We need a powered walking exoskeleton for people who have lost the use of their legs, to be used indoors in rehab clinics. An integrator will set up about 60 a year, one clinic at a time, and each machine then serves many patients a day. Therapists must refit it between patients by hand, without tools. Wearers are 1.60 to 1.90 m tall and weigh up to 100 kg. Hip width runs from 340 to 440 mm, hip to knee from 380 to 480, knee to sole from 440 to 570, and some legs lean a few degrees in or out.

It has to walk, sit down and stand up. That means hips from 15 degrees back to 95 forward and knees from straight to 100, each with 54 Nm rated, 120 Nm peak and 115 deg/s. The wearer balances on crutches and may lean fully on one forefoot. A helper walks behind and may pull on the machine with 400 N. It should run two hours on a charge, weigh under 30 kg and pass a 900 mm door.

Losing power must never drop the wearer, and the helper must still be able to free the joints afterwards. There has to be an emergency stop, and moving joints should keep the 25 mm finger gap of ISO 13854. This is a premium product, so safety and fit come before price, but it still has to make sense at 60 a year.

# The design

**What a step and a chair ask**

A 100 kg wearer puts 1,000 N on one foot. Leaning on the forefoot, 130 mm ahead of the ankle, gives 130 Nm there, and the machine's own 26.4 kg up to 34 more. Along thigh and shank I allow 2.4 kN, 2.4 times body weight. The weight itself goes down through the wearer's own legs to the foot plates; the machine moves and steadies those legs. Only hips and knees need motors. Everything that fits the machine to a patient is set once and locked, without a motor.

**Drives along the thigh**

The obvious drive sits on the joint axle. My motor with brake and encoder is 100 mm long, so with a gearbox it would stand well over 100 mm wide at the hip, where the wearer's arms work the crutches. A flat motor with a strain-wave gear would fit and give the same torque at every angle. I judge it too dear for 240 drives a year, though I haven't costed it.

I lay motor and ball screw along the thigh instead, in a housing 66 mm wide, and let the screw push a 40 mm crank. The price is torque that varies with angle. The knee uses the same drive, turned half round.

**What the screw gives at each angle**

The motor gives 0.44 Nm at 5,000 rpm. A 3:1 belt and a 12 x 3 screw at 87 % efficiency make 0.44 x 3 x 2π / 0.003 x 0.87 = 2.4 kN at 83 mm/s. The driver caps the peak at 5.3 kN.

- At the crank's full 40 mm arm: 96 Nm and 119 deg/s, the slowest point.
- At the straight knee the arm is 23 mm: 55 Nm rated, about 120 peak.
- With the hip 15 degrees back or 95 forward it is 23 mm too, as the hip's crank points forward and 47 degrees up when the wearer stands. At 57 degrees up it would have only 18 mm and 43 Nm with the hip back.

Motor and screw rock together on trunnions, so the nut sees hardly any side load. The screw is rated at 4.3 kN dynamic and 8 static. Two double-row 3804 bearings carry each axle; the screw's peak puts 2.65 kN on each, against 4.85 kN static, before the leg's own load. A 10 mm steel pin stops the lever 2 degrees beyond each end of travel.

**Legs that change length**

Three leg sizes would be lighter, but a clinic would have to stock and swap them. A telescopic tube inside the thigh has no room beside a 45 mm motor in a 50 mm cavity. Two flat bars, 36 x 6 mm, therefore bridge the hip and knee housings from outside. Each housing ends 180 mm from its joint, which allows 370 to 490 mm. In the shank a 32 x 12 mm bar slides from 420 to 590 mm.

Friction is too weak a lock. Two 4 kN cam levers, each with two faces at a coefficient of 0.15, hold 2.4 kN with nothing in hand. Five teeth at 5 mm pitch carry the load instead, and lift out when the opened levers are pushed in.

**Pelvis, back and handles**

A channel behind the wearer guides two slides, each moved by a crank on an M10 x 1.5 screw and locked by a cam lever. Hip width runs from 320 to 460 mm. An arm curves forward from each slide to the hip, on a pivot that allows 3 degrees out and 4 in. The shoulder straps' carrier slides 90 mm.

The handles are 22 x 3 mm tube in 6061-T6. A 400 N pull at mid-grip, 205 mm above the upper screw, gives 400 x 205 / 753 = 109 MPa, against a yield of about 240.

**Cuffs that pass each other**

A shell all round the thigh would leave 14 mm between the legs at 340 mm hip width. Legs set 4 degrees inward lose 25 to 32 mm each at that height, so the shells would collide. Mine are 4 mm aluminium behind the limb and on its outer side only. The inner side is 25 mm webbing, closed by ratchet buckles. At 340 mm with both legs 4 degrees inward these soft sides, as drawn, would overlap by up to 2 x (32 − 9.5) = 45 mm at the cuffs' mid-height. How far such legs can be set in, and how thin the inner pads must be, is still to be worked out.

**Ankle and foot**

The ankle is a plain pin with a spring that lifts the toes. In all 164 Nm land on a thrust screw whose push passes about 31 mm from the pin, so about 5.3 kN on a part rated at 15. A 6 mm plate of hardened 420 steel runs under the foot and turns up inside the shoe. Its upright continues forward as a rib, because a flat plate would bend under the forefoot.

**Making sixty a year**

No mould pays at this number. Levers, side plates, bars and brackets are milled from 7075-T6; the beam and webs from 6061. Straps, shells and foot plates are laser-cut and then bent or rolled, the foot plates hot, since 6 mm steel might crack if bent cold to a 7.5 mm radius, with hardening afterwards. Covers and pack shells are sintered in PA12 and painted. The pack is split in three so that each part fits the printer. Soft parts are cut flat and sewn; the toe boxes are lasted. Motors, screws, bearings, belts, buckles and cam levers are bought.

**Power, stop and rescue**

The pack holds 36 V x 6 Ah = 216 Wh, or 108 W for two hours. One 5.9 mm cable a leg loops over the hip to a plug on the housing. Its thick cores bear 16.7 A behind a 15 A fuse, and both motors together draw 14 A at rated power. A second cable crosses the thigh's gap to the knee, with slack for the longest setting.

Each motor has a spring brake of 0.6 Nm, which holds 0.6 x 3 x 2π / 0.003 = 3.8 kN at the screw. That is 72 Nm even at the hip's worst arm of 19 mm, at full flexion. Either stop button cuts motor power and closes the brakes. To free the joints, a helper releases any pressed stop button, turns a key and holds another button: a reserve battery opens the brakes while the shorted motors slow the fall.

**Putting it together**

Beam, slides, back plate and handles come first. Each actuator is built on the bench, then a pair of side plates closes round it and its axle. The knee housing joins the hip housing through the bars; shank bar, ankle and shoe follow. The pack's electronics and the harness go on next, and the covers last. Each drive cover comes off with four M3 screws, and a leg unplugs at the hip.

**Check against the brief**

- Wearer sizes: met for hip width, thigh and shank, and for lean except inward at narrow hips. Missed there, as the thigh cuffs overlap: they need thinner inner pads and a limit on the inward setting, both still to be worked out. The 90 mm of back travel is to be tried on people of 1.60 and 1.90 m. The shoe is one size, EU 44: missed for other feet, which need their own, each complete with ankle and shank bar so that it changes by hand at the shank's two cam levers.
- Joint travel: met, with hips from −19 to 100 degrees and knees from −2 to 100.
- Speed: met at 36 V, with 119 deg/s at the slowest point. That is only 3 % in hand, so a nearly empty pack is to be tested. Its ten cells then give 30 V and 99 deg/s, a miss; it needs twelve, and as these give 12 x 4.2 = 50.4 V when full, boards, switches and charging socket for 60 V. Nearly empty, twelve give 36 V and the same 3 %, to be tested under load.
- Torque: enough by calculation at the knee from straight to 100 degrees and at the hip from 15 back to 95 forward. But with the knee straight and at both ends of the hip's range, 2.4 x 23 = 55 Nm leaves only 2 % in hand, on an assumed 87 % efficiency, so to be measured. So is the peak, where 5.3 x 23 = 122 Nm stands against 120. The hip's flexion ends at 100 degrees, because further on the nut would strike the screw's collar.
- Forefoot load: to be tested in the foot plate. At 4 mm and 130 Nm I estimate 575 MPa against a fatigue limit near 600, which is thin; so it is 6 mm, for 575 x 4 / 6 x 164 / 130 = 484 MPa at most. Missed at the head of the shank bar, which at 130 Nm is about as close to its own limit as a 4 mm plate would be, and at 164 past it. It must be thicker, on its outer side in a deeper groove, and the shank round that groove is still to be worked out.
- Helper's pull: met in the tube; the slide and its screws are to be tested.
- Two hours: not shown. Brakes and computer take 23 of the 108 W; whether four motors, with boards and sensors, can walk on the other 85 is to be tested.
- Mass: I aimed at 23 kg; the pieces add up to an estimated 26.4, without the thicker bar heads, screw brakes and larger battery asked for here. That leaves 3.6 kg for these, so under 30 isn't shown until they are drawn and weighed.
- Door: met, about 650 mm over the cable loops at a hip width of 386, so about 725 at 460.
- Power loss: met at rated torque. Missed at the 120 Nm peak towards both ends of travel: with the knee straight the brake holds 3.8 x 23 = 87 Nm. The brake holds through the belt, so a broken belt defeats it. The rate of release is to be tested. A brake on the screw itself must hold the 5.3 kN peak; room for it, and current from the reserve battery, are still to be found. With the belt broken no motor slows its release, so the helper must support the wearer first.
- Emergency stop: met for the helper, with two buttons on the back. Missed for the wearer, who can hardly reach them. A third must go on a shoulder strap; its mount, its cable past the sliding carrier and its place in the stop loop are still to be worked out.
- Finger gap: the cover slots leave 25 mm at their ends. So do the thigh and calf shells and the calf bracket, with both cuffs set fully to the rear. At 112 degrees of knee flexion they would nearly meet, so the knee stops at 100; and the calf shell's middle sits 180 mm below the knee, as at 176 it would leave only 22 mm. The pads' edges come nearer, but are soft. Missed at the shank bar's head, which comes within about 7 mm of the knee cover at the shortest setting and full flexion, and at the ankle, whose stops close completely. Bellows must keep fingers out of both; their shape and fixing are still to be worked out.
- No tools: met for lengths, width, splay, back height and the cuffs' fore-and-aft setting. Missed for foot tilt, the toes-up stop, the calf cuff's sideways setting, and limbs too thick for the ladder straps' 100 mm of adjustment, which need longer bands sewn on. Foot tilt and the toes-up stop need hand knobs, the tilt with teeth as well, since hand-tight friction would slip. The calf cuff's two nuts, too close together for knobs, must give way to one low knob and a guide pin, whose grip is to be tested; the bands need hooks. Hip width takes 47 crank turns a side from end to end, which is slow; a two-start thread must halve them.
- Many patients a day: not shown. At a steady 2.4 kN the screw lasts (4.3 / 2.4)³ = 5.8 million turns; the daily steps and their mean load must be worked out, and a way to clean corset and shoes.
- Cost: not costed; bought parts and workshop hours must be priced for 60 a year.

The changes still asked for above are not in the model that follows. Next come:

1. Forefoot, power loss, stop and finger gap, which hold up its release.
2. Lean, torque, speed, running time, shoe, tools, mass, life, cleaning and cost.

design.py (build123d, millimetres) builds the pieces and their assembly, and ends with product, the parts list, where each made piece names the folder of its shop programs. Its other words: bodies: what moves as one, the first standing still; joins: how the copies of a body hold; joints: a tree, each at 0 in the pose drawn; flexible: thin and springy; stops: copies that meet at the end of a range; loops: pins that close a linkage; couples: gears, screws, belts and cables; springs: their two ends; order: each copy with the way it comes from, and how far; show: about six seconds of the product at work; slings: cloth or cord fast to two bodies; carries: the load of its use; yearly: how many are made in a year; spec: the ratings, loads, sizes and flows of such a product; drives: what moves each axis; tools: tool points with their payload; balances: it walks, flies, swims or balances; harnesses: wires and cables with their ends, holds and runs, cut to length. Part 1 of 4:

FILE: design.py
"""Lower-limb rehabilitation exoskeleton: ball-screw drives at hips and knees, links that are set by hand."""
import math

from build123d import *


# ---- Settings: as drawn, least, most
HIP_WIDTH = (386, 320, 460)
THIGH = (435, 370, 490)
SHANK = (500, 420, 590)  # knee to insole
SPLAY = (3, -3, 4)  # adduction
EVERSION = (3, 0, 5)
THIGH_CUFF_SET = (35, 0, 50)  # rearward
CALF_CUFF_SET = (30, 0, 40)  # rearward
CALF_CUFF_IN = (0, 0, 30)
BACK_SET = (15, 0, 90)
HIP_RANGE, KNEE_RANGE, ANKLE_RANGE = (-19, 100), (-2, 100), (-25, 15)
RANGES, OVERRUN = {"hip": HIP_RANGE, "knee": KNEE_RANGE}, 2  # the hard stops stand this far past each end
STRIDE = {"left": (13, 10), "right": (-5, 7.6)}  # flexion of hip and knee
HIP_X = HIP_WIDTH[0] / 2 + 50  # middle plane of a leg

# ---- Threads and screw heads (ISO 261, ISO 273, ISO 4762, ISO 7380, ISO 10642)
PITCH = {3: 0.5, 4: 0.7, 5: 0.8, 6: 1, 8: 1.25, 10: 1.5, 16: 1.5, 18: 1}
CLEAR = {3: 3.4, 4: 4.5, 5: 5.5, 6: 6.6, 8: 8.4}
SINK = 2.24  # countersunk head, in diameters
WASHERS = {3: (3.2, 7, 0.5), 4: (4.3, 12, 1), 5: (5.3, 15, 1)}  # ISO 7089 M3, ISO 7093 M4 and M5
STUD_WASHER = (5.3, 10, 1)  # ISO 7089 M5
LEAD_IN = 0.5
RIVET_D, RIVET_HOLE = 4, 4.2
TICK_STEP, TICK_DEEP, TICK_LONG = 5, 0.3, 5

# ---- Cam levers: M6 clamps 4 kN; M8, a third larger, 8 kN
STUD_D, ROD_HOLE, STUD_SLOT = 6, 6.2, 6.4
STUDS = {"Long": (6, 85), "Thigh": (6, 80), "Medium": (6, 30), "Calf": (6, 20), "Short": (6, 16), "Splay": (8, 30)}  # thread, length
CAM_SEAT, CAM_AXIS, CAM_THROW, CAM_WIDE, CAM_BARREL = 5, 13, 1.2, 14, 8

# ---- Index of thigh and shank: five square teeth carry 2.4 kN at 70 MPa. They lift out when the opened levers are pushed in
INDEX_STEP, INDEX_TEETH = 5, 5
NOTCH, TOOTH = (2.5, 17, 1), (2.3, 14, 0.9)  # along the slide, across it, deep

# ---- Drive housing: x runs from the joint along the thigh, y toward the ball screw, z along the axle
HOUSE_END, HOUSE_HALF, HOUSE_IN, PLATE_T = 180, 60, 25, 8
HOUSE_OUT = HOUSE_IN + PLATE_T
NOSE = {"hip": (-6, -38, 30, 10), "knee": (-2, -36, 32, 36)}  # start of the slope, end, half width there, radius
POCKET_DEEP = 6
POCKETS = {"hip": [(58, 172, -36, 14), (-8, 94, 23, 49), (-8, 28, -49, -23)], "knee": [(42, 134, -15, 18), (-4, 134, 23, 49), (139, 172, -15, 28)]}
COVER_WALL, COVER_RIB, COVER_SKIRT, COVER_RISE, COVER_CROWN, COVER_GAP = 2, 3, 3, 14, 12, 0.2
COVER_SCREWS, COVER_SCREW_Z, COVER_THREAD = (25, 142), 27.5, 7
COVER_END = {"hip": HOUSE_END + 2, "knee": HOUSE_END + 1}  # the end wall stands as a lip beyond the plates
# End along x, width. At the hard stops the hip arm and the bent shank stay at least 25 from each end, a finger's gap of ISO 13854.
COVER_SLOT = {("hip", 1): (-1, 28), ("hip", -1): (24, 28), ("knee", 1): (81, 17), ("knee", -1): None}
GUARD_R, GUARD_GAP, GUARD_FLOOR, GUARD_WINDOW = 42, 1.5, -37, (28, 16, -50, -80)  # the shank's sector fills the knee's front slot
YOKE_SLOT, NECK_SLOT = 28, 25
SOCKET_AT, SOCKET_D = (42, -32), 16  # M12 power socket with an M16 x 1.5 body
PLUG_HIGH, PLUG_LONG, PLUG_TURN = 15, 32, 132
READER_SCREWS = [(-26, -9), (-26, 9)]
READER_Z, READER_END, RING_D, RING_WIDE = 14, -31, 34, 6
WEB_Y, WEB_T, WEB_SPAN, WEB_SCREWS, WEB_THREAD = -45, 9, (64, 174), (70, 104, 150), 10
WEB_DOWELS, DOWEL_D, DOWEL_LONG, DOWEL_DEEP, DOWEL_FIT = (113, 159), 4, 12, 8, 0.02  # pressed into the web, sliding in the plates
DOWEL_CORE = (3.8, 9.1)  # drilled before reaming: diameter, depth
DRIVER_SIZE, DRIVER_X, DRIVER_LIFT, PCB_T = (92, 46), 92, 3, 1.6
DRIVER_HOLES = [(x, y) for x in (-14, 32) for y in (-19, 19)]
LINK_CLIP, LINK_LIFT, LINK_D, LINK_SLIT = (161, -9), 5, 6, 7.5
TRUNK_D, CLIP_REACH, CLIP_TAB, CLIP_THREAD = 5.9, 9, 2, 7.5

# ---- Joint: live axle in two 3804 bearings; the caps clamp bearings, collar, hub and sleeve into one stack
JOINT_BEARING, JOINT_SEAT, JOINT_JOURNAL = (20, 32, 10), 31.98, 19.99  # seat N7, journal h6
SEAT_BOSS, SEAT_LIP = 38, 1.5
AXLE_D, AXLE_COLLAR, AXLE_PRESS, AXLE_THREAD = 20, 24, 0.05, 13
SLEEVE_BORE, SLEEVE_FLANGE = 20.05, 26
AXLE_SHOULDER = HOUSE_OUT - JOINT_BEARING[2]
AXLE_END = HOUSE_OUT - 0.3
CAP_D, CAP_T, CAP_LAND, CAP_RELIEF = 35, 4.5, 23.5, 0.5
LEVER_T, HUB_R, EYE_R, CRANK = 15, 18, 9.5, 40
BOSS_D, BOSS_LONG, BOSS_FLAT, BOSS_FLAT_TURN = 32, 26, 13, -13  # the hip's flat clears the yoke
CRANK_REST = {"hip": -47, "knee": -62}  # from +y toward +x, with the joint straight
PIN_D, BUSH_D, BUSH_PLAY = 8, 10, 0.04
PIN_SEAT, PIN_OVER = 7.98, 0.01  # dowels are m6, pressed into undersize reamed holes
STOP_D, STOP_ARM, STOP_SUNK = 10, 21, 5  # one pin stops the crank in flexion and the lever's tail in extension
TAIL_LONG, TAIL_WIDE, TAIL_BLEND = 36, 9, 7.5
STOP_SEATS = {1: 9.98, -1: 10.03}  # the pin is pressed into the right plate; the left slides off it

# ---- Actuator: z runs along the screw from the trunnions toward the belt
TRUNNION, TRUNNION_DEEP, TRUNNION_LONG = (151, 42), 7, 12
SCREW_D, SCREW_LEAD, SCREW_TIP, SCREW_SHOULDER, SCREW_END, SCREW_FLAT = 12, 3, -109, -6, 25, 4.2
THRUST_BEARING, THRUST_SEAT = (10, 30, 14), 29.98  # bearing 3200, seat N7
ABUTMENT_D, SCREW_COLLAR = 15, 3  # the screw's collar and the pulley's hub bear on the inner ring: 68 MPa at 5.3 kN
NUT_D, NUT_LONG, NOSE_D, NOSE_LONG = 22, 24, 18, 8
YOKE_LONG, YOKE_WIDE, YOKE_FORK, YOKE_GAP = 86, 26, 69, LEVER_T + 0.4
CRADLE_HALF, CRADLE_T, CRADLE_BOSS, CRADLE_TOP = 23.9, 12, 35, 10
RETAINER, RETAINER_T, RETAINER_BORE, RETAINER_GRID = 35, 2, 26, 27
MOTOR_D, MOTOR_LONG, MOTOR_PILOT, MOTOR_SHAFT, ROTOR_D = 45, 100, 22, 6, 19
MOTOR_SCREWS, MOTOR_SLIDE = [(16, 0), (0, 16), (-16, 0), (0, -16)], 1  # the motor slides to tension the belt
BELT_PITCH, BELT_TEETH, BELT_WIDE, BELT_Z, BELT_LAND, BELT_BACK = 3, 63, 9, 12, 0.38, 0.8  # GT3 189-3MGT-9
WHEEL_TEETH, PINION_TEETH, CENTRES = 48, 16, 43.8
WHEEL_R, PINION_R = (n * BELT_PITCH / math.tau for n in (WHEEL_TEETH, PINION_TEETH))
BELT_SLANT = math.asin((WHEEL_R - PINION_R) / CENTRES)
BELT_RUN = CENTRES * math.cos(BELT_SLANT)
WHEEL_SEAT, PINION_SCREW_Z, MOTOR_FLAT = 15, 3, 2.5

# ---- Thigh slide
BAR_EDGES, BAR_T, BAR_SUNK, BAR_START, SLIDE_PLAY = (20, 56), 6, 3, 100, 0.1
BAR_FLOOR = HOUSE_OUT - BAR_SUNK
BAR_FACE = BAR_FLOOR + BAR_T
BAR_SCREWS = [(x, y) for x in (112, 173) for y in (29, 47)]
LENGTH_ROD, CUFF_ROD = 133, 168
SADDLE_T, SADDLE_FLOOR, SADDLE_SCREW, SADDLE_RELIEF = 12, 2, 23, (19, 3.2)

# ---- Shank: x runs up to the knee, y to the rear, z inward on the left leg
SHANK_HALF, SHANK_NECK, SHANK_TAPER, SHANK_END = 21, 90, (156, 215), 307
SHANK_OUT, SHANK_IN, SHANK_FLOOR, SHANK_CORNER = -16, 21, 11, 7
SHANK_STUDS, CALF_ARM_X, CALF_ARM_Z = (266, 296), 156, -9
RAIL_LEAD = (3, 0.5)  # keeps the strut's pressure off the front rail's free end
STRUT_WIDE, STRUT_T = 32, 12
STRUT_HEAD, STRUT_BEVEL = 14, (9, 19)  # the head carries the shear between the slot's flanks; its bevel clears the knee's cover
STRUT_NECK, STRUT_RAMP = 11, (4, 2)  # each step bends the neck beside the spring, so a ramp leads it into the lug
LOCK_T, LOCK_KEY = 7, (15, 7)  # the keys' length, and how far they reach down into the shank's rails
SHANK_SCREWS, SHANK_THREAD = {6: [(-76, 0)], 4: [(-98, -8), (-98, 6)]}, 10  # bright heads on the front edge, by thread

# ---- Ankle
ANKLE_HIGH, BLOCK_LONG, BLOCK_Y, BLOCK_WIDE, BLOCK_DEEP, BLOCK_FLOOR = 88, 64, -5, 22, 43, 12
ROLL_PIVOT, ROLL_CLAMP, ROLL_PIN, ROLL_SEAT, ROLL_DEEP, ROLL_THREAD = 20.5, 35.5, 6, 5.98, 10, 14
SPRING_Y, SPRING_TOP, SPRING_FOOT, SPRING_D, SPRING_WIRE, SPRING_FREE = 20, 26.5, 15.5, 11, 1.7, 51.5  # 1.6 N m lifts shoe and foot
SPRING_LUG, SPRING_SEAT, SPRING_COILS = 5, 11.8, 13.5
# The toes-up stop is set between 0 and 15 degrees. 130 N m put 4.2 kN on the flat of its swivelling ball
STOP_Y, STOP_THREAD, STOP_LONG, STOP_LUG, STOP_BALL, STOP_FLAT = -32, 8, 35, (-2, 16), 5.5, 1.6
ANVIL_Y, ANVIL_SLOPE = -20, ANKLE_RANGE[1] / 2

# ---- Foot: x outward, y to the rear, z up from the floor
TREAD_T, SOLE_TOP, FOOT_T, INSOLE_T = 3, 24, 6, 2
ANKLE_Z = SOLE_TOP + FOOT_T + INSOLE_T + ANKLE_HIGH
UPRIGHT_X, UPRIGHT_ROOT, FOOT_R, ANKLE_X, FLANGE_LONG, FLANGE_TOP = 41, (-85, 28), 7.5, 61, 20, 12
FOOT_SLOTS, ANKLE_PAD_T, ANKLE_PAD_HIGH = (42, 16, -10), 3, 60
FOOT_ARCH, RIB_RELIEF, NECK_R, UPRIGHT_WINDOW = (-47, -50, 80), 15, 3, 8  # the inner edge's x, y and radius under the arch
FLANGE_PLAY = 0.2  # the rear flange lies on the block; the front screw springs the other in with 2.4 kN
SHOE_HALF, SHOE_TOE, SHOE_HEEL, WELT = 54, -220, 72, 2
VAMP_REAR, VAMP_SLOPE, VAMP_ROUND, VAMP_T = -145, 17, 32, 3
THROAT_Y, THROAT_HIGH, THROAT_WIDE, TONGUE_LONG = -42, 90, 24, 120  # closed, it leaves 76 over the insole, and 68 at half the foot's length
MARGIN = 22  # lasting margin
RAND_T, RAND_HIGH, SHOE_STRAP_Y, SHOE_STRAP_WIDE, SHOE_STRAP_T = 1.5, 24, -102, 60, 3

# ---- Cuffs: x outward, z forward
# The shell lies behind the limb and on its outer side; the inner side is soft and follows the limb, so that the legs pass each other.
# The ladders let out 100. Pads and bands come in three sizes, 100 apart; the smallest is drawn
# Beside its studs a shell bears 125 MPa at the drive's rated torque and 275 at the peak
CUFF_FLAT, CUFF_PAD_T, CUFF_SHELL_T, CUFF_STRAP_T, LADDER_T, BUCKLE_BASE = 22, 8, 4, 4, 3, 6.2
CUFF_R = {"Thigh": 64, "Calf": 57}
CUFF_INWARD = {"Thigh": 134, "Calf": 103}
CUFF_X = {"Thigh": 124, "Calf": -180}  # from the knee; the shells clear each other by 25 at the knee's hard stop, at every setting
CUFF_PAD = {"Thigh": [(-60, 78), (-78, 78), (-71, 71)], "Calf": [(-45, 45), (-47, 86), (-47, 72)]}  # lower and upper edge: behind, beside, in front
CUFF_SHELL = {"Thigh": 112, "Calf": 80}
CUFF_STRAPS = {"Thigh": (72, 62), "Calf": (44, 42)}  # spacing, width
CUFF_STRAP_TIP = 44
LIP_TURN, LIP_BAR, LIP_LOOP, TONGUE_TURN = 8, 4.5, 3.1, 65
BAND_WIDE, BAND_SEAM, BAND_CORNER, LOOP_GAP = 25, 26, 8, 0.1  # 25 mm polyester webbing, box-stitched behind each loop
LADDER_WIDE, LADDER_PITCH, LADDER_CORNER, LADDER_TAIL, LADDER_RIVETS = 18, 5, 16, 56, (-6, 4)
BRACKET_WIDE, BRACKET_T, BRACKET_R, BRACKET_HOLES = 28, 10, 16, 13
BRACKET_X = {"Thigh": CUFF_ROD, "Calf": -CALF_ARM_X}
BUCKLE_X, BUCKLE_BAR = 6, -25
CUFF_STUD, SQUARE_NUT = (5, 22), (10, 5)  # flush clinch stud; DIN 557 M6
SEAT_WIDE, SEAT_T, SEAT_RETURN, SEAT_SEAM, SEAT_BEND = 38, 2, 110, 50, 20  # the return leg sets the strap 80 shorter or longer
SEAT_EYE, SEAT_BAR, SEAT_EYE_T, SEAT_LOOP = 20, 5, 3, 3

# ---- Pelvis and back: x to the wearer's right, y up from the hips, z to the rear from the back plate
BACK_Y, BACK_T = 133, 6
BEAM_Y, BEAM_HALF, BEAM_WALL, BEAM_DEEP = 75, 150, 8, 21
SLIDE_HIGH, SLIDE_T, SLIDE_LONG, HEAD_HALF, HEAD_SPAN = 50, 16, 207, 15, (16, 161)
BEAM_HIGH = SLIDE_HIGH + 2 * BEAM_WALL
BEAM_SCREWS = [(x, BEAM_Y + k * (SLIDE_HIGH + BEAM_WALL) / 2) for x in (-143, -45, 45, 143) for k in (-1, 1)]
SPLAY_PIVOT, SPLAY_CLAMP, PIVOT_D, ARM_WIDE, ARM_TOP, ARM_FOOT, ARM_STEP = 100, 27, 10, 26, 113, 32, 32
ARM_CLIP, ARM_CLIP_TURN = (68, 0), 70
WIDTH_STUD_X, WIDTH_NUT_X, WIDTH_BLOCK_X, WIDTH_SCREW_Z, WIDTH_SCREW_D = 95, 83, 140, 67, 10  # the knob passes 20 from the slide
POST_T, POST_WIDE, POST_TOP, POST_SCREWS, RISER_HIGH = 12, 28, 77, 19, 37
WIDTH_THREAD, WIDTH_COLLAR, WIDTH_JOURNAL, WIDTH_STUD_THREAD = 88, (15, 4), (8, 42), 11
CRANK_ARM, CRANK_WIDE, CRANK_T, CRANK_HUB, CRANK_PIN, KNOB_D, KNOB_LONG = 25, 14, 6, WIDTH_JOURNAL[1] - POST_T - 0.3, 2.5, 12, 20  # the knob stands 26 off the lid
TUBE_D, TUBE_WALL, TUBE_R, TUBE_X, TUBE_FOOT, TUBE_TURN = 22, 3, 66, -24, 103, 30
TUBE_PATH = [(60, 36), (44, -42), (138, 0)]  # straight, then bend
TUBE_SCREWS, TUBE_SCREW_D, TUBE_THREAD, GRIP_D, GRIP_BORE, GRIP_LONG = (12, 50), 8, 18, 30, 21.2, 125
FILLER_D, FILLER_LONG = 15.8, 59
WEBBING_X, WEBBING_BENDS, ADJUSTER_X, ADJUSTER_LONG = -45, (30, 10), 34, 40  # on the width slide
BACK_OUTLINE = [(150, 42, 6), (150, 150, 40), (108, 215, 60), (66, 470, 25)]
BACK_WINDOW = (52, 26)  # behind the lumbar pad
SHELL_TOP, SHELL_SEAM, SHELL_WALL, SHELL_ROUND, SHELL_DEEP, PANEL_Z, PANEL_SLOPE = 432, 200, 2.5, 16, 100, 76, 7
SHELL_SPANS = {"lid": (0, SHELL_SEAM), "panel": (SHELL_SEAM, 312), "shell": (312, 500)}  # three parts, each of which fits the printer
SHELL_SCREWS = {"lid": [(132, 122), (108, 178)], "panel": [(94, 214), (76, 296)], "shell": [(70, 330), (58, 408)]}
BATTERY, BATTERY_Y, BATTERY_PAD_T, BATTERY_STRAP_T, BATTERY_SCREW = (140, 72, 62), 144, 3, 1.5, 84
BATTERY_TOP = BATTERY[2] + BATTERY_PAD_T - 0.9  # the strap squeezes the pad
BATTERY_POST = (55, BATTERY_Y + BATTERY[1] / 2 + 2.9)  # the battery stands on the beam, under two posts
RESERVE, RESERVE_SCREW = (52, 52, 36), 35  # the brakes' own battery, on the beam
RESERVE_TOP = RESERVE[2] + BATTERY_TOP - BATTERY[2]
MAIN_SIZE, MAIN_Y, MAIN_GRID, STANDOFF = (110, 96), 280, (100, 86), 8
COMPUTER_SIZE, COMPUTER_Y, COMPUTER_GRID = (65, 56), 368, (58, 49)
TRUNK_CLIP = (88, 247)
TRUNK_LOOP = {"left": 262, "right": 292}  # free cable over each hip
INLET_LEADS = {"left": (50, 42), "right": (56, 60)}  # free lengths of power and bus
STOPS_AT, POWER_AT, LAMP_AT, JACK_AT = [(-66, 26), (66, 26)], (0, 135), (0, 165), (0, 26)  # on the panel
BUTTONS_AT = {"start": (-30, 135), "halt": (30, 135), "free": (-30, 165)}
KEY_AT, KEY_FLAT = (30, 165), 7.3  # a flat keeps the key switch from turning
STOP_PILLARS = [(48, 214), (65, 245)]  # take a blow on the stop button
STOP_DEEP, BUTTON_DEEP, LAMP_DEEP, BUTTON_HOLE = 24, 20, 13, 16.2
TAGS, STOP_TAGS = [(-2, 0), (2, 0)], [(-4, -4), (4, -4), (-4, 4), (4, 4)]
CARRIER_T, CARRIER_TOP, CARRIER_FOOT, CARRIER_STUDS, STRIP_T = 4, 538, 305, (418, 452), 6
STRIP_HOLE, GUIDE_SEAT = (CARRIER_STUDS[1] - CARRIER_STUDS[0]) / 2, 5.98
PAD_OUTLINE, FOAM_T, PAD_T = [(132, 200, 20), (104, 490, 40), (56, 542, 10)], 12, 5
CORSET_T, CORSET_R, CORSET_FLAT, CORSET_SIDE, CORSET_SPAN = 5, 90, 60, 24, (45, 175)
CORSET_SCREWS = [(x, y) for x in (-45, 45) for y in (118, 155)]
CORSET_SPACER = (5.3, 8, 3)  # the screws tighten on these, with the cloth squeezed and their tips flush behind the plate
BELLY_SPAN, BELLY_BELTS, BELT_BUCKLE_X, WEBBING_T = (-50, 177), (25, 118), 29, 1.5
BELLY_WRAP, BELLY_TIP, BUCKLE_LONG, BELT_SEAM, BELT_TAIL = 28, 14, 48, 18, 22  # the tails let the girth out from 820 to 1130
ANCHOR_SEAM, ANCHOR_RISE, ANCHOR_R, ANCHOR_SCREWS = 22, 13.5, 5, (16, 30)
STRAP_T, STRAP_WIDE, STRAP_ROOT, STRAP_SPREAD = 5, 64, (64, 528), 16
ANCHOR_DEEP = STRAP_T + PAD_T + FOAM_T + CARRIER_T
SEAM_WIDE, SEAM_DEEP, QUILT_STEP, HEM, LOOP_SLOPE = 1.5, 0.25, 28, 5, 25

# ---- Nets of the plugs, from pin 1
POWER, BUS, PHASES = ("GND", "DRIVE"), ("LOGIC", "SAFE", "CANH", "CANL"), ("U", "V", "W")
MOTOR_SIGNALS = ("+5V", "GND", "HALL_1", "HALL_2", "HALL_3", "ENC_A", "ENC_B", None, "SAFE", "BRAKE")
READER_SIGNALS = ("+5V", "GND", "SELECT", "CLOCK", "MISO", "MOSI")
STOP_SIGNALS = (("FEED_L", "LOOP_L", "FEED_R", "LOOP_R"), ("LOOP_L", "RUN_L", "LOOP_R", "RUN_R"))
PANEL_SIGNALS = ("KEYED", "ON", "START", "GND", "HALT", "GND", "UNLOCKED", "FREE", "LAMP", "GND", "STANDBY", "KEYED", "RESERVE", "UNLOCKED")
RESERVE_SIGNALS = ("CELLS", "GND")
COMPUTER_SIGNALS = ("+5V", "GND", None, "TX", "RX")


# ---- Features that many pieces share

UP, DOWN = (Align.CENTER, Align.CENTER, Align.MIN), (Align.CENTER, Align.CENTER, Align.MAX)
CUT = Mode.SUBTRACT


def sin(degrees):
    return math.sin(math.radians(degrees))


def cos(degrees):
    return math.cos(math.radians(degrees))


def level(z):
    return Plane.XY.offset(z)


def grid(dx, dy, x=0, y=0):
    return [(x + i * dx / 2, y + j * dy / 2) for i in (-1, 1) for j in (-1, 1)]


def both_sides(points):
    """The points, then their mirror images across x = 0."""
    return [*points, *[(-x, *rest) for x, *rest in reversed(points)]]


def contour(*corners, mode=Mode.ADD):
    """Adds a polygon to the open sketch; a third number rounds that corner."""
    points, runs = [Vector(c[:2]) for c in corners], []
    for k, corner in enumerate(corners):
        here = points[k]
        back, on = (points[k - 1] - here).normalized(), (points[(k + 1) % len(points)] - here).normalized()
        radius, half = (corner[2] if len(corner) > 2 else 0), math.acos(max(-1, back.dot(on))) / 2
        reach = radius / math.tan(half)
        runs.append([here + back * reach, here + (back + on).normalized() * (radius / math.sin(half) - radius), here + on * reach] if radius else [here])
    edges = []
    for run, following in zip(runs, runs[1:] + runs[:1]):
        edges += [Edge.make_three_point_arc(*run)] if len(run) == 3 else []
        edges += [Edge.make_line(run[-1], following[0])] if (run[-1] - following[0]).length > 1e-6 else []
    add(Face(Wire(edges)), mode=mode)


def panel(x0, x1, y0, y1, radius=0, mode=Mode.ADD):
    contour((x0, y0, radius), (x1, y0, radius), (x1, y1, radius), (x0, y1, radius), mode=mode)


def stud_slot(a, b, stud=STUD_D, mode=CUT):
    """A slot whose ends stop a stud at a and at b."""
    a, b = Vector(a), Vector(b)
    with Locations((a + b) / 2):
        SlotOverall((b - a).length + stud, stud + STUD_SLOT - STUD_D, rotation=math.degrees(math.atan2((b - a).Y, (b - a).X)), mode=mode)


def circles(points, d, mode=CUT):
    with Locations(*points):
        Circle(d / 2, mode=mode)


def disc(d, z0, z1, at=((0, 0),), mode=Mode.ADD):
    with Locations(*[(x, y, z0) for x, y in at]):
        Cylinder(d / 2, z1 - z0, align=UP, mode=mode)


def drilled(face, points, d, depth, mouth=0):
    """Holes into a face, with a 90 degree countersink of diameter mouth."""
    with Locations(*[face.location * Pos(x, y) for x, y in points]):
        Cylinder(d / 2, depth, align=DOWN, mode=CUT)
        if mouth:
            Cone(d / 2, mouth / 2, (mouth - d) / 2, align=DOWN, mode=CUT)


def tapped(face, points, d, depth):
    """Blind threads, with the tap drill three pitches deeper."""
    drilled(face, points, d, depth)
    drilled(face, points, round(d - PITCH[d] + 0.01, 1), depth + 3 * PITCH[d])


def facing(point, normal):
    return Plane(point, z_dir=normal)


CENTRE = [(0, 0)]


def ticks(marks, z):
    """V grooves of a scale in the face at z: marks are (x, y0, y1)."""
    x, y0, y1 = marks[0]
    section = Face(Wire.make_polygon([(-TICK_DEEP, y0, z), (0, y0, z - TICK_DEEP), (TICK_DEEP, y0, z), (0, y0, z + TICK_DEEP)]))
    add([Pos(x, 0) * Solid.extrude(section, (0, y1 - y0, 0)) for x, y0, y1 in marks], mode=CUT)


def scale_marks(start, travel, edge, way):
    """Ticks that run in from an edge, every second one longer."""
    return [(start + k * TICK_STEP, edge, edge + way * (TICK_LONG + 2 * (k % 2 == 0))) for k in range(int(travel / TICK_STEP) + 1)]


def index_places(middle, travel=0):
    """x of the teeth round middle, or of all the notches that they meet over a travel."""
    return [middle + (k - (INDEX_TEETH - 1) / 2) * INDEX_STEP for k in range(INDEX_TEETH + travel // INDEX_STEP)]


def notches(places, y, z):
    with BuildSketch(mode=Mode.PRIVATE) as row:
        with Locations(*[(x, y) for x in places]):
            SlotOverall(NOTCH[1], NOTCH[0], rotation=90)
    extrude(Pos(0, 0, z) * row.sketch, NOTCH[2], both=True, mode=CUT)


def teeth(middle):
    with Locations(*[(x, 0) for x in index_places(middle)]):
        Box(*TOOTH, align=DOWN)


def k_factor(radius, t):
    return 0.38 if radius <= t else 0.43 if radius <= 3 * t else 0.5


def bend_zones(folds, t):
    """Start and end in the blank of each fold (flat before it, inner radius, angle)."""
    x, zones = 0, []
    for flat, radius, angle in folds:
        zones.append((x + flat, x := x + flat + math.radians(abs(angle)) * (radius + k_factor(radius, t) * t)))
    return zones


def blank_end(folds, t):
    return bend_zones(folds, t)[-1][1]


def swung(radius, angle, t, share=1):
    centre = radius + t if angle > 0 else -radius
    return Pos(0, 0, centre) * Rot(0, -angle * share, 0) * Pos(0, 0, -centre)


def after_folds(folds, t):
    """Where the flat after the last fold starts."""
    place = Location()
    for flat, radius, angle in folds:
        place = place * Pos(flat, 0) * swung(radius, angle, t)
    return place


def folded(blank, t, right=(), left=()):
    """Folds a blank across x on both sides of the origin; a positive angle folds up."""
    solids = []
    for folds, turn in ((right, Location()), (left, Rot(0, 0, 180))):
        sheet, place, done = turn * blank.face(), turn, 0
        for (start, end), (flat, radius, angle) in zip([*bend_zones(folds, t), (2000, 0)], [*folds, (0, 0, 0)]):
            strip = sheet & Pos((done + start) / 2, 0) * Face.make_rect(start - done, 2000)
            solids += [place * Pos(-done, 0) * Solid.extrude(f, (0, 0, t)) for f in (strip.faces() if strip else [])]
            if not angle:
                break
            place, spans = place * Pos(flat, 0), []
            for x in (start + 1e-7, end - 1e-7):
                ys = [v.Y for v in (sheet & Edge.make_line((x, -1000), (x, 1000))).vertices()]
                spans.append(Vector(min(ys), max(ys)))
            cuts = [(k / 8, spans[0] + (spans[1] - spans[0]) * (k / 8)) for k in range(9)]
            wires = [swung(radius, angle, t, share) * Wire.make_polygon([(0, s.X, 0), (0, s.Y, 0), (0, s.Y, t), (0, s.X, t)]) for share, s in cuts]
            hinge = Axis((0, 0, radius + t if angle > 0 else -radius), (0, -angle, 0))
            solids.append(place * (Solid.revolve(Face(wires[0]), abs(angle), hinge) if (spans[1] - spans[0]).length < 1e-3 else Solid.make_loft(wires)))
            place, done = place * swung(radius, angle, t), end
    with BuildPart() as part:
        add(solids)
    return part.part


def on_folded(folds, t, x):
    """Where x of the blank comes to lie."""
    passed = [(flat, radius, angle * min(1, (x - start) / (end - start))) for (flat, radius, angle), (start, end) in zip(folds, bend_zones(folds, t)) if x > start]
    return after_folds(passed, t) * Pos(x - blank_end(passed, t) if passed else x, 0)


def seamed(blank, t, right=(), left=(), seams=()):
    """A folded pad with sunk seams; each is given by its two ends in the blank."""
    with BuildPart() as part:
        add(folded(blank, t, right, left))
        for a, b in ((Vector(a), Vector(b)) for a, b in seams):
            x, y, _ = (a + b) / 2
            with Locations(on_folded(right, t, x) * Pos(0, y, t)):
                Box(abs(b.X - a.X) or SEAM_WIDE, abs(b.Y - a.Y) or SEAM_WIDE, 2 * SEAM_DEEP, mode=CUT)
    return part.part


def flat_loop(flat):
    """The folds that take webbing round a buckle's bar and lay it back on itself."""
    t, a = WEBBING_T, LOOP_SLOPE
    return [(flat, t, 180 + a), ((t * (3 * cos(a) - 1) - LOOP_GAP) / sin(a), t, -a)]


def curved_loop(bar, radius):
    """The same at the end of a curve of that inner radius, round a bar of radius bar."""
    back = radius + WEBBING_T
    a = round(math.degrees(math.acos((back + LOOP_GAP - bar) / (back + bar))), 2)
    return [(0, bar, 180 + a), ((back + bar) * sin(a), back + LOOP_GAP, round(math.degrees(BAND_SEAM / back)))]


def crank_pin(kind, flexion=0):
    angle = CRANK_REST[kind] + flexion
    return Vector(CRANK * sin(angle), CRANK * cos(angle))


CRANK_FLANK = math.degrees(math.acos((HUB_R - EYE_R) / CRANK))


def stop_pin(kind):
    """In the housing: against the crank's flank, just past full flexion."""
    out = crank_pin(kind, RANGES[kind][1] + OVERRUN).normalized().rotate(Axis.Z, -CRANK_FLANK)
    return out * (HUB_R + STOP_D / 2) + out.rotate(Axis.Z, 90) * STOP_ARM


def tail_angle(kind):
    """On the lever, from +x: the radial face that meets the pin just past full extension."""
    pin = stop_pin(kind)
    return math.degrees(math.atan2(pin.Y, pin.X) - math.asin(STOP_D / 2 / pin.length)) + RANGES[kind][0] - OVERRUN


def on_tail(kind, along, behind=0):
    return tuple(Vector(along, -behind).rotate(Axis.Z, tail_angle(kind)))[:2]


def hub_and_eye(kind):
    """Adds a joint lever's hub, crank and tail to the open sketch."""
    pin = crank_pin(kind)
    a, b = (pin.normalized().rotate(Axis.Z, k * CRANK_FLANK) for k in (-1, 1))
    contour(*[tuple(p)[:2] for p in (a * HUB_R, pin + a * EYE_R, pin + b * EYE_R, b * HUB_R)])
    blend = math.sqrt((HUB_R + TAIL_BLEND) ** 2 - TAIL_BLEND ** 2)
    contour((0, 0), on_tail(kind, 0, HUB_R), (*on_tail(kind, TAIL_LONG, TAIL_WIDE), 3), on_tail(kind, TAIL_LONG), on_tail(kind, blend), on_tail(kind, blend, -TAIL_BLEND))
    circles([on_tail(kind, blend, -TAIL_BLEND)], 2 * TAIL_BLEND)
    Circle(HUB_R)
    circles([pin], 2 * EYE_R, Mode.ADD)


def lever_bores(kind):
    """Adds the hub's long boss, and bores hub and eye."""
    with BuildSketch(mode=Mode.PRIVATE) as boss:
        Circle(BOSS_D / 2)
        if kind == "hip":
            panel(-BOSS_D, BOSS_D, BOSS_FLAT, BOSS_D, mode=CUT)
    extrude(Rot(0, 0, BOSS_FLAT_TURN) * boss.sketch, BOSS_LONG / 2, both=True)
    for way in (-1, 1):
        drilled(facing((0, 0, way * BOSS_LONG / 2), (0, 0, way)), CENTRE, AXLE_D, BOSS_LONG, AXLE_D + 2 * LEAD_IN)
        drilled(facing(crank_pin(kind) + (0, 0, way * LEVER_T / 2), (0, 0, way)), CENTRE, BUSH_D, LEVER_T, BUSH_D + 2 * LEAD_IN)


def mirrored(piece, about):
    with BuildPart() as part:
        add(piece)
        mirror(about=about, mode=Mode.REPLACE)
    return part.part


# ---- Drive housings

def housing_outline(kind, grow=0, end=HOUSE_END, mode=Mode.ADD):
    start, tip, half, radius = NOSE[kind]
    slope = math.atan2(HOUSE_HALF - half, start - tip)
    side = [(end, HOUSE_HALF + grow, 0), (start - grow * math.tan(slope / 2), HOUSE_HALF + grow, radius + grow),
            (tip - grow, half + grow * math.tan(math.pi / 4 - slope / 2), radius + grow)]
    contour(*side, *[(x, -y, r) for x, y, r in reversed(side)], mode=mode)


def side_plate(kind, hand):
    """The plate on the +z side of a housing: bearing seat, trunnion seat, groove for the thigh bar."""
    near, far = BAR_EDGES[0] - SLIDE_PLAY / 2, BAR_EDGES[1] + SLIDE_PLAY / 2
    outside, inside = level(HOUSE_OUT), Plane((0, 0, HOUSE_IN), (1, 0, 0), (0, 0, -1))
    with BuildPart() as part:
        with BuildSketch(level(HOUSE_IN)):
            housing_outline(kind)
        extrude(amount=PLATE_T)
        with BuildSketch(level(HOUSE_IN)):
            for pocket in POCKETS[kind]:
                panel(*pocket, 8)
        extrude(amount=POCKET_DEEP, mode=CUT)
        with BuildSketch(outside):
            if kind == "hip":
                panel(BAR_START - 1, HOUSE_END + 20, near, far, 8)
            else:
                panel(-HOUSE_HALF, HOUSE_END + 20, -far, -near)
        extrude(amount=-BAR_SUNK, mode=CUT)
        disc(SEAT_BOSS, AXLE_SHOULDER - SEAT_LIP, HOUSE_IN)
        drilled(outside, CENTRE, JOINT_SEAT, JOINT_BEARING[2], JOINT_SEAT + 2 * LEAD_IN)
        drilled(outside, CENTRE, JOINT_BEARING[1] - 3, 2 * PLATE_T)
        for at, d, depth in ((Vector(TRUNNION), BUSH_D, PLATE_T), (stop_pin(kind), STOP_SEATS[hand], STOP_SUNK + 0.1)):
            drilled(inside, [(at.X, -at.Y)], d, depth, d + 2 * LEAD_IN)
        drilled(outside, [(x, WEB_Y) for x in WEB_DOWELS], DOWEL_D + DOWEL_FIT, PLATE_T)
        drilled(outside, READER_SCREWS, 3, PLATE_T)
        drilled(outside if kind == "hip" else level(BAR_FLOOR), [(x, WEB_Y) for x in WEB_SCREWS], CLEAR[4], PLATE_T, 4 * SINK)
        if kind == "hip":
            drilled(outside, BAR_SCREWS, 5, PLATE_T)
            drilled(outside, [SOCKET_AT], SOCKET_D, PLATE_T)
        else:
            drilled(outside, [(LENGTH_ROD, WEB_Y), (CUFF_ROD, WEB_Y)], ROD_HOLE, PLATE_T)
        for way in (-1, 1):
            for x in COVER_SCREWS:
                tapped(facing((x, way * HOUSE_HALF, COVER_SCREW_Z), (0, way, 0)), CENTRE, 3, COVER_THREAD)
    return part.part


def make_hip_plate_right():
    return side_plate("hip", 1)


def make_hip_plate_left():
    return mirrored(side_plate("hip", -1), Plane.XY)


def make_knee_plate_right():
    return side_plate("knee", 1)


def make_knee_plate_left():
    return mirrored(side_plate("knee", -1), Plane.XY)


def drive_cover(kind, way):
    """The faceted cover over the screw (way 1) or over the motor and driver (way -1)."""
    lining, foot = COVER_WALL + 0.3, COVER_END[kind]  # the lining is measured across the facets
    with BuildPart() as part:
        for z, grow in ((-HOUSE_OUT, COVER_SKIRT), (-COVER_CROWN, COVER_RISE), (COVER_CROWN, COVER_RISE), (HOUSE_OUT, COVER_SKIRT)):
            with BuildSketch(level(z)):
                housing_outline(kind, grow, foot)
        loft(ruled=True)
        chamfer([e for e in part.faces().sort_by(Axis.X)[-1].edges() if abs(e.center().Y) > HOUSE_HALF], 1.5)
        for z, grow in ((2 - HOUSE_OUT, COVER_SKIRT + 1), (-COVER_CROWN, COVER_RISE), (COVER_CROWN, COVER_RISE), (HOUSE_OUT - 2, COVER_SKIRT + 1)):
            with BuildSketch(level(z)):
                housing_outline(kind, grow - lining, foot - COVER_WALL)
        loft(ruled=True, mode=CUT)
        for z in (HOUSE_IN - COVER_GAP, -HOUSE_OUT):  # the side plates show
            with BuildSketch(level(z)):
                housing_outline(kind, COVER_GAP, foot + 1)
            extrude(amount=PLATE_T + COVER_GAP, mode=CUT)
        if COVER_SLOT[kind, way]:  # a rib along each side of the slot
            with BuildSketch(level(YOKE_SLOT / 2), level(-YOKE_SLOT / 2 - COVER_RIB)):
                housing_outline(kind, COVER_RISE - COVER_RIB)
                housing_outline(kind, 1, HOUSE_END + 1, CUT)
                panel(COVER_SLOT[kind, way][0] + 12, 2 * HOUSE_END, -2 * HOUSE_HALF, 2 * HOUSE_HALF, mode=CUT)
            extrude(amount=COVER_RIB)
        else:  # the slot runs out as an open groove, level with the shank's sector, so that it has no end to trap a finger
            with BuildSketch():
                housing_outline(kind, COVER_RISE - 1)
                panel(GUARD_FLOOR + lining, 2 * HOUSE_END, -2 * HOUSE_HALF, 2 * HOUSE_HALF, mode=CUT)
            extrude(amount=LEVER_T / 2 + 1 + lining, both=True)
            with BuildSketch():
                panel(-2 * HOUSE_HALF, GUARD_FLOOR, -2 * HOUSE_HALF, 0)
                Circle(GUARD_R + GUARD_GAP)
            extrude(amount=LEVER_T / 2 + 1, both=True, mode=CUT)
        with Locations(*[(foot - COVER_WALL - 1, 0, k * (HOUSE_IN - 3.5)) for k in (-1, 1)]):  # ribs of the end wall
            Box(5, 2 * (HOUSE_HALF + COVER_SKIRT + 3.5), 4)
        split(bisect_by=facing((0, way * COVER_GAP, 0), (0, way, 0)))
        seats = [facing((x, way * HOUSE_HALF, z), (0, way, 0)) for x in COVER_SCREWS for z in (-COVER_SCREW_Z, COVER_SCREW_Z)]
        with Locations(*seats):
            Cylinder(4.8, COVER_SKIRT, align=UP)
        with Locations(*[Pos(0, 0, -math.copysign(2, seat.origin.Z)) * seat.location for seat in seats]):
            Cylinder(3.9, COVER_SKIRT + 1.5, align=UP)
        for seat in seats:
            drilled(seat.offset(COVER_RISE), CENTRE, 6.2, COVER_RISE - 2.5)
            drilled(seat.offset(COVER_RISE), CENTRE, CLEAR[3], COVER_RISE)
        slots = [(-20, YOKE_SLOT if way > 0 else LEVER_T + 2, 42 if way > 0 else NECK_SLOT)] if kind == "knee" else []
        slots += [(*COVER_SLOT[kind, way], 2 * HOUSE_HALF)] if COVER_SLOT[kind, way] else []
        for end, wide, reach in slots:  # the lever and the yoke swing here
            with BuildSketch(Plane.XZ):
                panel(-2 * HOUSE_HALF, end, -wide / 2, wide / 2, 1)
            extrude(amount=-way * reach, mode=CUT)
        if way < 0:
            with BuildSketch(Plane.YZ.offset(foot)):  # the link cable slips in from the side; too narrow for a finger
                panel(-HOUSE_HALF - 4, WEB_Y, -LINK_SLIT / 2, LINK_SLIT / 2, 3.5)
                panel(WEB_Y - LINK_SLIT, WEB_Y, 0, HOUSE_OUT)
            extrude(amount=-2 * COVER_WALL, mode=CUT)
    return part.part


def make_hip_front_cover():
    return drive_cover("hip", 1)


def make_hip_rear_cover():
    return drive_cover("hip", -1)


def make_knee_front_cover():
    return drive_cover("knee", -1)


def make_knee_rear_cover():
    return drive_cover("knee", 1)


def make_web():
    """Joins the side plates, backs the clamp rods and carries the driver board."""
    bosses = [(DRIVER_X + x, y) for x, y in DRIVER_HOLES]
    with BuildPart() as part:
        with BuildSketch():
            panel(*WEB_SPAN, -HOUSE_IN, HOUSE_IN)
            panel(84, 99, -19, 19, 5.5, CUT)
            panel(109, 127, -13, 13, 5.5, CUT)
            panel(140, 155, -10, 10, 5.5, CUT)
        extrude(amount=WEB_T / 2, both=True)
        for points, lift in ((bosses, DRIVER_LIFT), ([LINK_CLIP], LINK_LIFT)):
            disc(6.5, WEB_T / 2, WEB_T / 2 + lift, points)
            tapped(level(WEB_T / 2 + lift), points, 3, CLIP_THREAD)
        for way in (-1, 1):
            for x in WEB_SCREWS:
                tapped(facing((x, way * HOUSE_IN, 0), (0, way, 0)), CENTRE, 4, WEB_THREAD)
            for x in WEB_DOWELS:
                for d, depth in ((DOWEL_D - DOWEL_FIT, DOWEL_DEEP), DOWEL_CORE):
                    drilled(facing((x, way * HOUSE_IN, 0), (0, way, 0)), CENTRE, d, depth)
        for x in (LENGTH_ROD, CUFF_ROD):
            drilled(facing((x, HOUSE_IN, 0), (0, 1, 0)), CENTRE, STUD_SLOT, 2 * HOUSE_IN)
    return part.part


def axle_profile():
    """Radius and z, from the collar's end to the other."""
    journal, seat, collar, hub, c = JOINT_JOURNAL / 2, (AXLE_D + AXLE_PRESS) / 2, AXLE_COLLAR / 2, BOSS_LONG / 2, LEAD_IN
    return [(journal - c, -AXLE_END), (journal, c - AXLE_END), (journal, -AXLE_SHOULDER), (collar, -AXLE_SHOULDER), (collar, -hub), (seat, -hub),
            (seat, hub - c), (journal, hub), (journal, AXLE_END - c), (journal - c, AXLE_END)]


def make_axle():
    with BuildPart() as part:
        with BuildSketch(Plane.XZ):
            contour((0, -AXLE_END), *axle_profile(), (0, AXLE_END))
        revolve(axis=Axis.Z)
        for way in (-1, 1):
            tapped(facing((0, 0, way * AXLE_END), (0, 0, way)), CENTRE, 6, AXLE_THREAD)
    return part.part


def make_axle_sleeve():
    """Clamps the hub against the axle's collar; the encoder ring seats on its flange."""
    with BuildPart() as part:
        disc(SLEEVE_FLANGE, BOSS_LONG / 2, READER_Z + 1)
        disc(AXLE_COLLAR, BOSS_LONG / 2, AXLE_SHOULDER)
        disc(SLEEVE_BORE, 0, AXLE_END, mode=CUT)
    return part.part


def make_axle_cap():
    with BuildPart() as part:
        disc(CAP_LAND, 0, CAP_RELIEF)
        disc(CAP_D, CAP_RELIEF, CAP_T)
        chamfer(part.edges().sort_by(Axis.Z)[-1], 1)
        drilled(level(CAP_T), CENTRE, CLEAR[6], CAP_T, 6 * SINK)
    return part.part


# ---- Actuator

def make_cradle():
    """Holds the screw's bearing and the motor, and rocks on two trunnions."""
    face, back = level(CRADLE_T / 2), Plane((0, 0, SCREW_SHOULDER), (1, 0, 0), (0, 0, -1))
    with BuildPart() as part:
        with BuildSketch():
            contour((CRADLE_HALF, 20, 12), (-CRADLE_HALF, 20, 12), (-CRADLE_HALF, -CENTRES - 20, 18), (CRADLE_HALF, -CENTRES - 20, 18))
            with Locations((0, -CENTRES)):
                SlotCenterToCenter(MOTOR_SLIDE, MOTOR_PILOT + SLIDE_PLAY, rotation=90, mode=CUT)
        extrude(amount=CRADLE_T / 2, both=True)
        disc(CRADLE_BOSS, 0, CRADLE_TOP)
        drilled(back, CENTRE, THRUST_SEAT, THRUST_BEARING[2], THRUST_SEAT + 2 * LEAD_IN)
        drilled(back, CENTRE, RETAINER_BORE, 2 * CRADLE_T)
        tapped(back, grid(RETAINER_GRID, RETAINER_GRID), 3, 7)
        drilled(face, [(x, y - CENTRES) for x, y in MOTOR_SCREWS], 3 + MOTOR_SLIDE, CRADLE_T)
        for way in (-1, 1):
            drilled(facing((way * CRADLE_HALF, 0, 0), (way, 0, 0)), CENTRE, PIN_SEAT, TRUNNION_DEEP, PIN_D + 2 * LEAD_IN)
    return part.part


def retainer_blank():
    with BuildSketch() as blank:
        RectangleRounded(RETAINER, RETAINER, 4)
        circles(CENTRE, RETAINER_BORE)
        circles(grid(RETAINER_GRID, RETAINER_GRID), CLEAR[3])
    return blank.sketch, RETAINER_T


def make_retainer():
    return folded(*retainer_blank())


def make_yoke():
    """The push rod: the ball nut screws into its foot, and its cheeks bow round the axle."""
    half, foot = YOKE_WIDE / 2, facing((YOKE_LONG, 0, 0), (1, 0, 0))
    with BuildPart() as part:
        with BuildSketch():
            contour((-9, -9, 8.5), (10, -9, 10), (24, 0, 12), (50, 0, 12), (68, -half, 10), (YOKE_LONG, -half), (YOKE_LONG, half), (24, half, 40), (-9, 7.5, 8.5))
        extrude(amount=half, both=True)
        with BuildSketch(Plane.XZ):
            panel(-20, YOKE_FORK, -YOKE_GAP / 2, YOKE_GAP / 2, 5.5)
        extrude(amount=YOKE_WIDE, both=True, mode=CUT)
        drilled(level(half), CENTRE, PIN_SEAT, YOKE_WIDE, PIN_D + 2 * LEAD_IN)
        tapped(foot, CENTRE, NOSE_D, NOSE_LONG + 2)
        drilled(foot, CENTRE, SCREW_D + 1, YOKE_LONG - YOKE_FORK + 5)
        drilled(level(half), [(YOKE_LONG - NOSE_LONG / 2, 0)], 3, half)  # a set screw locks the nut
    return part.part


def make_ball_screw():
    with BuildPart() as part:
        disc(SCREW_D, SCREW_TIP, SCREW_SHOULDER)
        disc(ABUTMENT_D, SCREW_SHOULDER - SCREW_COLLAR, SCREW_SHOULDER)
        disc(THRUST_BEARING[0], SCREW_SHOULDER, WHEEL_SEAT - 1)
        disc(8, WHEEL_SEAT - 1, SCREW_END)
        with BuildSketch(level(SCREW_SHOULDER + THRUST_BEARING[2])):  # flat for the pulley
            panel(SCREW_FLAT, SCREW_D, -SCREW_D, SCREW_D)
        extrude(amount=SCREW_END, mode=CUT)
    return part.part


def make_ball_nut():
    with BuildPart() as part:
        disc(NUT_D, 0, NUT_LONG)
        chamfer(part.edges().sort_by(Axis.Z)[-1], 1)
        disc(NOSE_D, -NOSE_LONG, 0)
        disc(SCREW_D + 0.06, -NOSE_LONG, NUT_LONG, mode=CUT)
        drilled(facing((NUT_D / 2, 0, 4), (1, 0, 0)), CENTRE, 3, 2)  # for a hook spanner
    return part.part


def make_motor():
    with BuildPart() as part:
        disc(MOTOR_D, -66, 0)
        disc(MOTOR_D - 4, -88, -66)  # brake
        disc(MOTOR_D - 8, -MOTOR_LONG, -88)  # encoder
        disc(MOTOR_PILOT - 0.02, 0, 2)
        disc(MOTOR_SHAFT + 0.06, -90, 2, mode=CUT)
        disc(ROTOR_D + 1, -59, -9, mode=CUT)
        drilled(Plane.XY, MOTOR_SCREWS, 3, 6)
    return part.part


def make_motor_shaft():
    with BuildPart() as part:
        disc(MOTOR_SHAFT, -89.9, 23)
        disc(ROTOR_D, -58.9, -9.1)
        with BuildSketch(level(5)):
            panel(MOTOR_FLAT, MOTOR_SHAFT, -MOTOR_SHAFT, MOTOR_SHAFT)
        extrude(amount=20, mode=CUT)
    return part.part


def toothed(teeth, phase):
    """Adds a 3MGT pulley's outline to the open sketch."""
    tip = teeth * BELT_PITCH / math.tau - BELT_LAND
    Circle(tip)
    with PolarLocations(tip, teeth, math.degrees(phase)):
        SlotOverall(2.6, 1.9, mode=CUT)


def make_screw_pulley():
    with BuildPart() as part:
        with BuildSketch(level(BELT_Z)):
            toothed(WHEEL_TEETH, math.pi / 2 - BELT_SLANT + BELT_PITCH / 2 / WHEEL_R)
        extrude(amount=BELT_WIDE / 2 + 0.5, both=True)
        disc(CRADLE_BOSS + 2, 0, CRADLE_TOP + 0.6, mode=CUT)
        disc(CRADLE_BOSS + 2, WHEEL_SEAT, SCREW_END, mode=CUT)
        disc(ABUTMENT_D, SCREW_SHOULDER + THRUST_BEARING[2], WHEEL_SEAT)
        with BuildSketch():
            Circle(THRUST_BEARING[0] / 2 + 0.01)
            panel(SCREW_FLAT + 0.01, SCREW_D, -SCREW_D, SCREW_D, mode=CUT)
        extrude(amount=SCREW_END, mode=CUT)
    return part.part


def make_motor_pulley():
    half = BELT_WIDE / 2 + 0.3
    with BuildPart() as part:
        with BuildSketch(level(BELT_Z)):
            toothed(PINION_TEETH, math.pi / 2 - BELT_SLANT - (BELT_PITCH / 2 - BELT_RUN) / PINION_R)
        extrude(amount=half, both=True)
        for z in (BELT_Z - half - 0.8, BELT_Z + half):
            disc(18, z, z + 0.8)
        disc(13, 0, BELT_Z - half)
        with BuildSketch():  # the D bore takes the torque; the set screw only keeps the pulley on
            Circle(MOTOR_SHAFT / 2 + 0.01)
            panel(MOTOR_FLAT + 0.01, MOTOR_SHAFT, -MOTOR_SHAFT, MOTOR_SHAFT, mode=CUT)
        extrude(amount=SCREW_END, mode=CUT)
        drilled(facing((7, 0, PINION_SCREW_Z), (1, 0, 0)), CENTRE, 3, 7)
    return part.part

def on_belt(s, out):
    """The point s along the pitch line, clockwise from the top of the large pulley, and out beyond it."""
    normal, centre = math.pi / 2 - BELT_SLANT, Vector()
    for radius, wrap in ((PINION_R, math.pi - 2 * BELT_SLANT), (WHEEL_R, math.pi + 2 * BELT_SLANT)):
        centre = Vector(CENTRES - centre.X, 0)
        if s < BELT_RUN + radius * wrap or radius == WHEEL_R:
            angle = normal - max(s - BELT_RUN, 0) / radius
            return centre + Vector(math.cos(angle), math.sin(angle)) * (radius + out) + Vector(math.sin(angle), -math.cos(angle)) * min(s - BELT_RUN, 0)
        s, normal = s - BELT_RUN - radius * wrap, normal - wrap


def make_belt():
    tooth = [(-0.9, 0), (-0.4, 1.1), (0.4, 1.1), (0.9, 0)]
    top = [on_belt(s, BELT_BACK) for s in (0, BELT_RUN)]
    with BuildPart() as part:
        with BuildSketch(level(BELT_Z)):
            with BuildLine():
                Line(*top)
                ThreePointArc(top[1], (CENTRES + PINION_R + BELT_BACK, 0), (top[1].X, -top[1].Y))
                Line(*[(p.X, -p.Y) for p in top])
                ThreePointArc(top[0], (-WHEEL_R - BELT_BACK, 0), (top[0].X, -top[0].Y))
            make_face()
            Polygon(*[on_belt((k + 0.5) * BELT_PITCH + u, 0.02 - BELT_LAND - deep) for k in range(BELT_TEETH) for u, deep in tooth][::-1], align=None, mode=CUT)
        extrude(amount=BELT_WIDE / 2, both=True)
    return part.part


def make_encoder_reader():
    with BuildPart() as part:
        with BuildSketch(level(READER_Z)):
            panel(READER_END, -RING_D / 2 - 0.3, -13, 13, 1.5)
            circles(READER_SCREWS, CLEAR[3])
        extrude(amount=HOUSE_IN - READER_Z)
        disc(6.2, READER_Z, HOUSE_IN - 3, READER_SCREWS, CUT)
        disc(SEAT_BOSS + 0.6, AXLE_SHOULDER - SEAT_LIP - 0.3, HOUSE_IN, mode=CUT)
    return part.part


# ---- Thigh slide

THIGH_MARKS = scale_marks(THIGH[1] - HOUSE_END, THIGH[2] - THIGH[1], BAR_EDGES[0], 1)
THIGH_NOTCHES = index_places(THIGH[1] - (LENGTH_ROD + CUFF_ROD) / 2, THIGH[2] - THIGH[1])


def make_thigh_bar():
    with BuildPart() as part:
        with BuildSketch():
            panel(BAR_START, THIGH[2] - LENGTH_ROD + 11, *BAR_EDGES, 8)
            stud_slot((THIGH[1] - CUFF_ROD, -WEB_Y), (THIGH[2] - LENGTH_ROD, -WEB_Y))
            circles(BAR_SCREWS, CLEAR[5])
        extrude(amount=BAR_T)
        for z in (0, BAR_T):
            ticks(THIGH_MARKS, z)
            notches(THIGH_NOTCHES, -WEB_Y, z)
    return part.part


def make_saddle():
    """Its teeth index the inner thigh bar; it guides the cuff bracket and carries the seat strap's eye."""
    with BuildPart() as part:
        with BuildSketch():
            side = [(LENGTH_ROD - CUFF_ROD - 8, 8, 3), (-BRACKET_WIDE / 2 - 5, 15, 3), (BRACKET_WIDE / 2 + 5, 15, 3), (SADDLE_SCREW + 7, 6, 3)]
            contour(*[(x, -y, r) for x, y, r in side], *reversed(side))
        extrude(amount=SADDLE_T)
        with Locations((0, 0, SADDLE_FLOOR)):
            Box(BRACKET_WIDE + 0.3, 40, SADDLE_T, align=UP, mode=CUT)
        with BuildSketch():  # clears the bar's screws at the shortest thigh
            panel(SADDLE_RELIEF[0], 40, -20, 20)
        extrude(amount=SADDLE_RELIEF[1], mode=CUT)
        teeth((LENGTH_ROD - CUFF_ROD) / 2)
        drilled(level(SADDLE_T), CENTRE, ROD_HOLE, SADDLE_T)
        drilled(level(SADDLE_T), [(LENGTH_ROD - CUFF_ROD, 0)], STUD_D, SADDLE_T)
        drilled(level(SADDLE_T), [(SADDLE_SCREW, 0)], 5, SADDLE_T)
    return part.part


def seat_eye_blank():
    half, end = SEAT_WIDE / 2 + 8, SEAT_EYE + SEAT_BAR / 2
    with BuildSketch() as blank:
        contour((-7, -6, 5), (7, -half, 5), (end, -half, 4), (end, half, 4), (7, half, 5), (-7, 6, 5))
        with Locations((end - SEAT_BAR - SEAT_T, 0)):
            SlotOverall(SEAT_WIDE + 4, 2 * SEAT_T, 90, mode=CUT)
        circles(CENTRE, CLEAR[5])
    return blank.sketch, SEAT_EYE_T


def make_seat_eye():
    return folded(*seat_eye_blank())


# ---- Shank and ankle

def make_shank_left():
    middle, rail, (ring, wide, start, sweep) = -sum(SHANK_STUDS) / 2, (STRUT_WIDE + SLIDE_PLAY) / 2, GUARD_WINDOW
    with BuildPart() as part:
        with BuildSketch(Plane.XZ):
            contour((-SHANK_NECK, SHANK_IN), (-SHANK_END, SHANK_IN), (-SHANK_END, 0), (-SHANK_TAPER[1], 0, 60), (-SHANK_TAPER[0], SHANK_OUT, 20), (-SHANK_NECK, SHANK_OUT))
        extrude(amount=SHANK_HALF, both=True)
        with Locations((-SHANK_NECK, SHANK_HALF)):  # clears the cover at full flexion
            Box(SHANK_CORNER, 3 * SHANK_CORNER, 3 * SHANK_IN, rotation=(0, 0, 30), mode=CUT)
        with BuildSketch() as head:
            Circle(GUARD_R)
            contour((0, 0), (-2 * GUARD_R, 0), (0, -3 * GUARD_R), on_tail("knee", 2 * GUARD_R), mode=Mode.INTERSECT)
            contour((0, -HUB_R), (0, HUB_R), (-SHANK_NECK, SHANK_HALF), (-SHANK_NECK - SHANK_CORNER, SHANK_HALF), (-SHANK_NECK, -SHANK_HALF), (22 - SHANK_NECK, -SHANK_HALF))
            fillet(head.vertices().sort_by_distance((-GUARD_R, -HUB_R))[0], TAIL_BLEND)
            hub_and_eye("knee")
            contour((-41, 17), (-39.5, 27), (-66, 19.8), (-66, 17))  # gusset under the eye
            SlotArc(Edge.make_circle(ring, start_angle=start + sweep, end_angle=start), wide, mode=CUT)
        extrude(amount=LEVER_T / 2, both=True)
        with BuildSketch(level(SHANK_FLOOR)):  # guide of the strut
            Rectangle(3 * SHANK_END, 2 * rail)
            contour((-SHANK_END, 0), (-SHANK_END, -rail - RAIL_LEAD[1]), (RAIL_LEAD[0] - SHANK_END, -rail))
            panel(-SHANK_END, 10 - SHANK_END, 0, STRUT_WIDE)  # clears the spring's lug
        extrude(amount=STRUT_T, mode=CUT)
        with Locations((middle, 0, SHANK_FLOOR + STRUT_T - LOCK_KEY[1] - 1)):  # takes the lock's keys
            Box(LOCK_KEY[0] + SLIDE_PLAY, 3 * SHANK_HALF, STRUT_T, align=UP, mode=CUT)
        for x0, x1, floor in ((12 - SHANK_STUDS[0], -CALF_ARM_X - 9, 3), (18 - CALF_ARM_X, -SHANK_NECK - 14, SHANK_OUT + 4)):  # lightening pockets
            with BuildSketch(level(SHANK_FLOOR)):
                panel(x0, x1, -14, 14, 8)
            extrude(amount=floor - SHANK_FLOOR, mode=CUT)
        with Locations((-CALF_ARM_X, 0, CALF_ARM_Z)):  # guide of the cuff bracket
            Box(BRACKET_WIDE + 0.3, 3 * SHANK_HALF, BRACKET_T, align=DOWN, mode=CUT)
        tapped(facing((-CALF_ARM_X, 0, CALF_ARM_Z), (0, 0, -1)), CENTRE, STUD_D, 13)
        drilled(level(SHANK_FLOOR), [(-x, 0) for x in SHANK_STUDS], ROD_HOLE, SHANK_FLOOR)
        for d, points in SHANK_SCREWS.items():
            for x, z in points:
                tapped(facing((x, -SHANK_HALF, z), (0, -1, 0)), CENTRE, d, SHANK_THREAD)
        lever_bores("knee")
    return part.part


def make_shank_right():
    return mirrored(make_shank_left(), Plane.XY)


STRUT_MARKS = scale_marks(SHANK[1] - ANKLE_HIGH - SHANK_END, SHANK[2] - SHANK[1], -STRUT_WIDE / 2, 1)
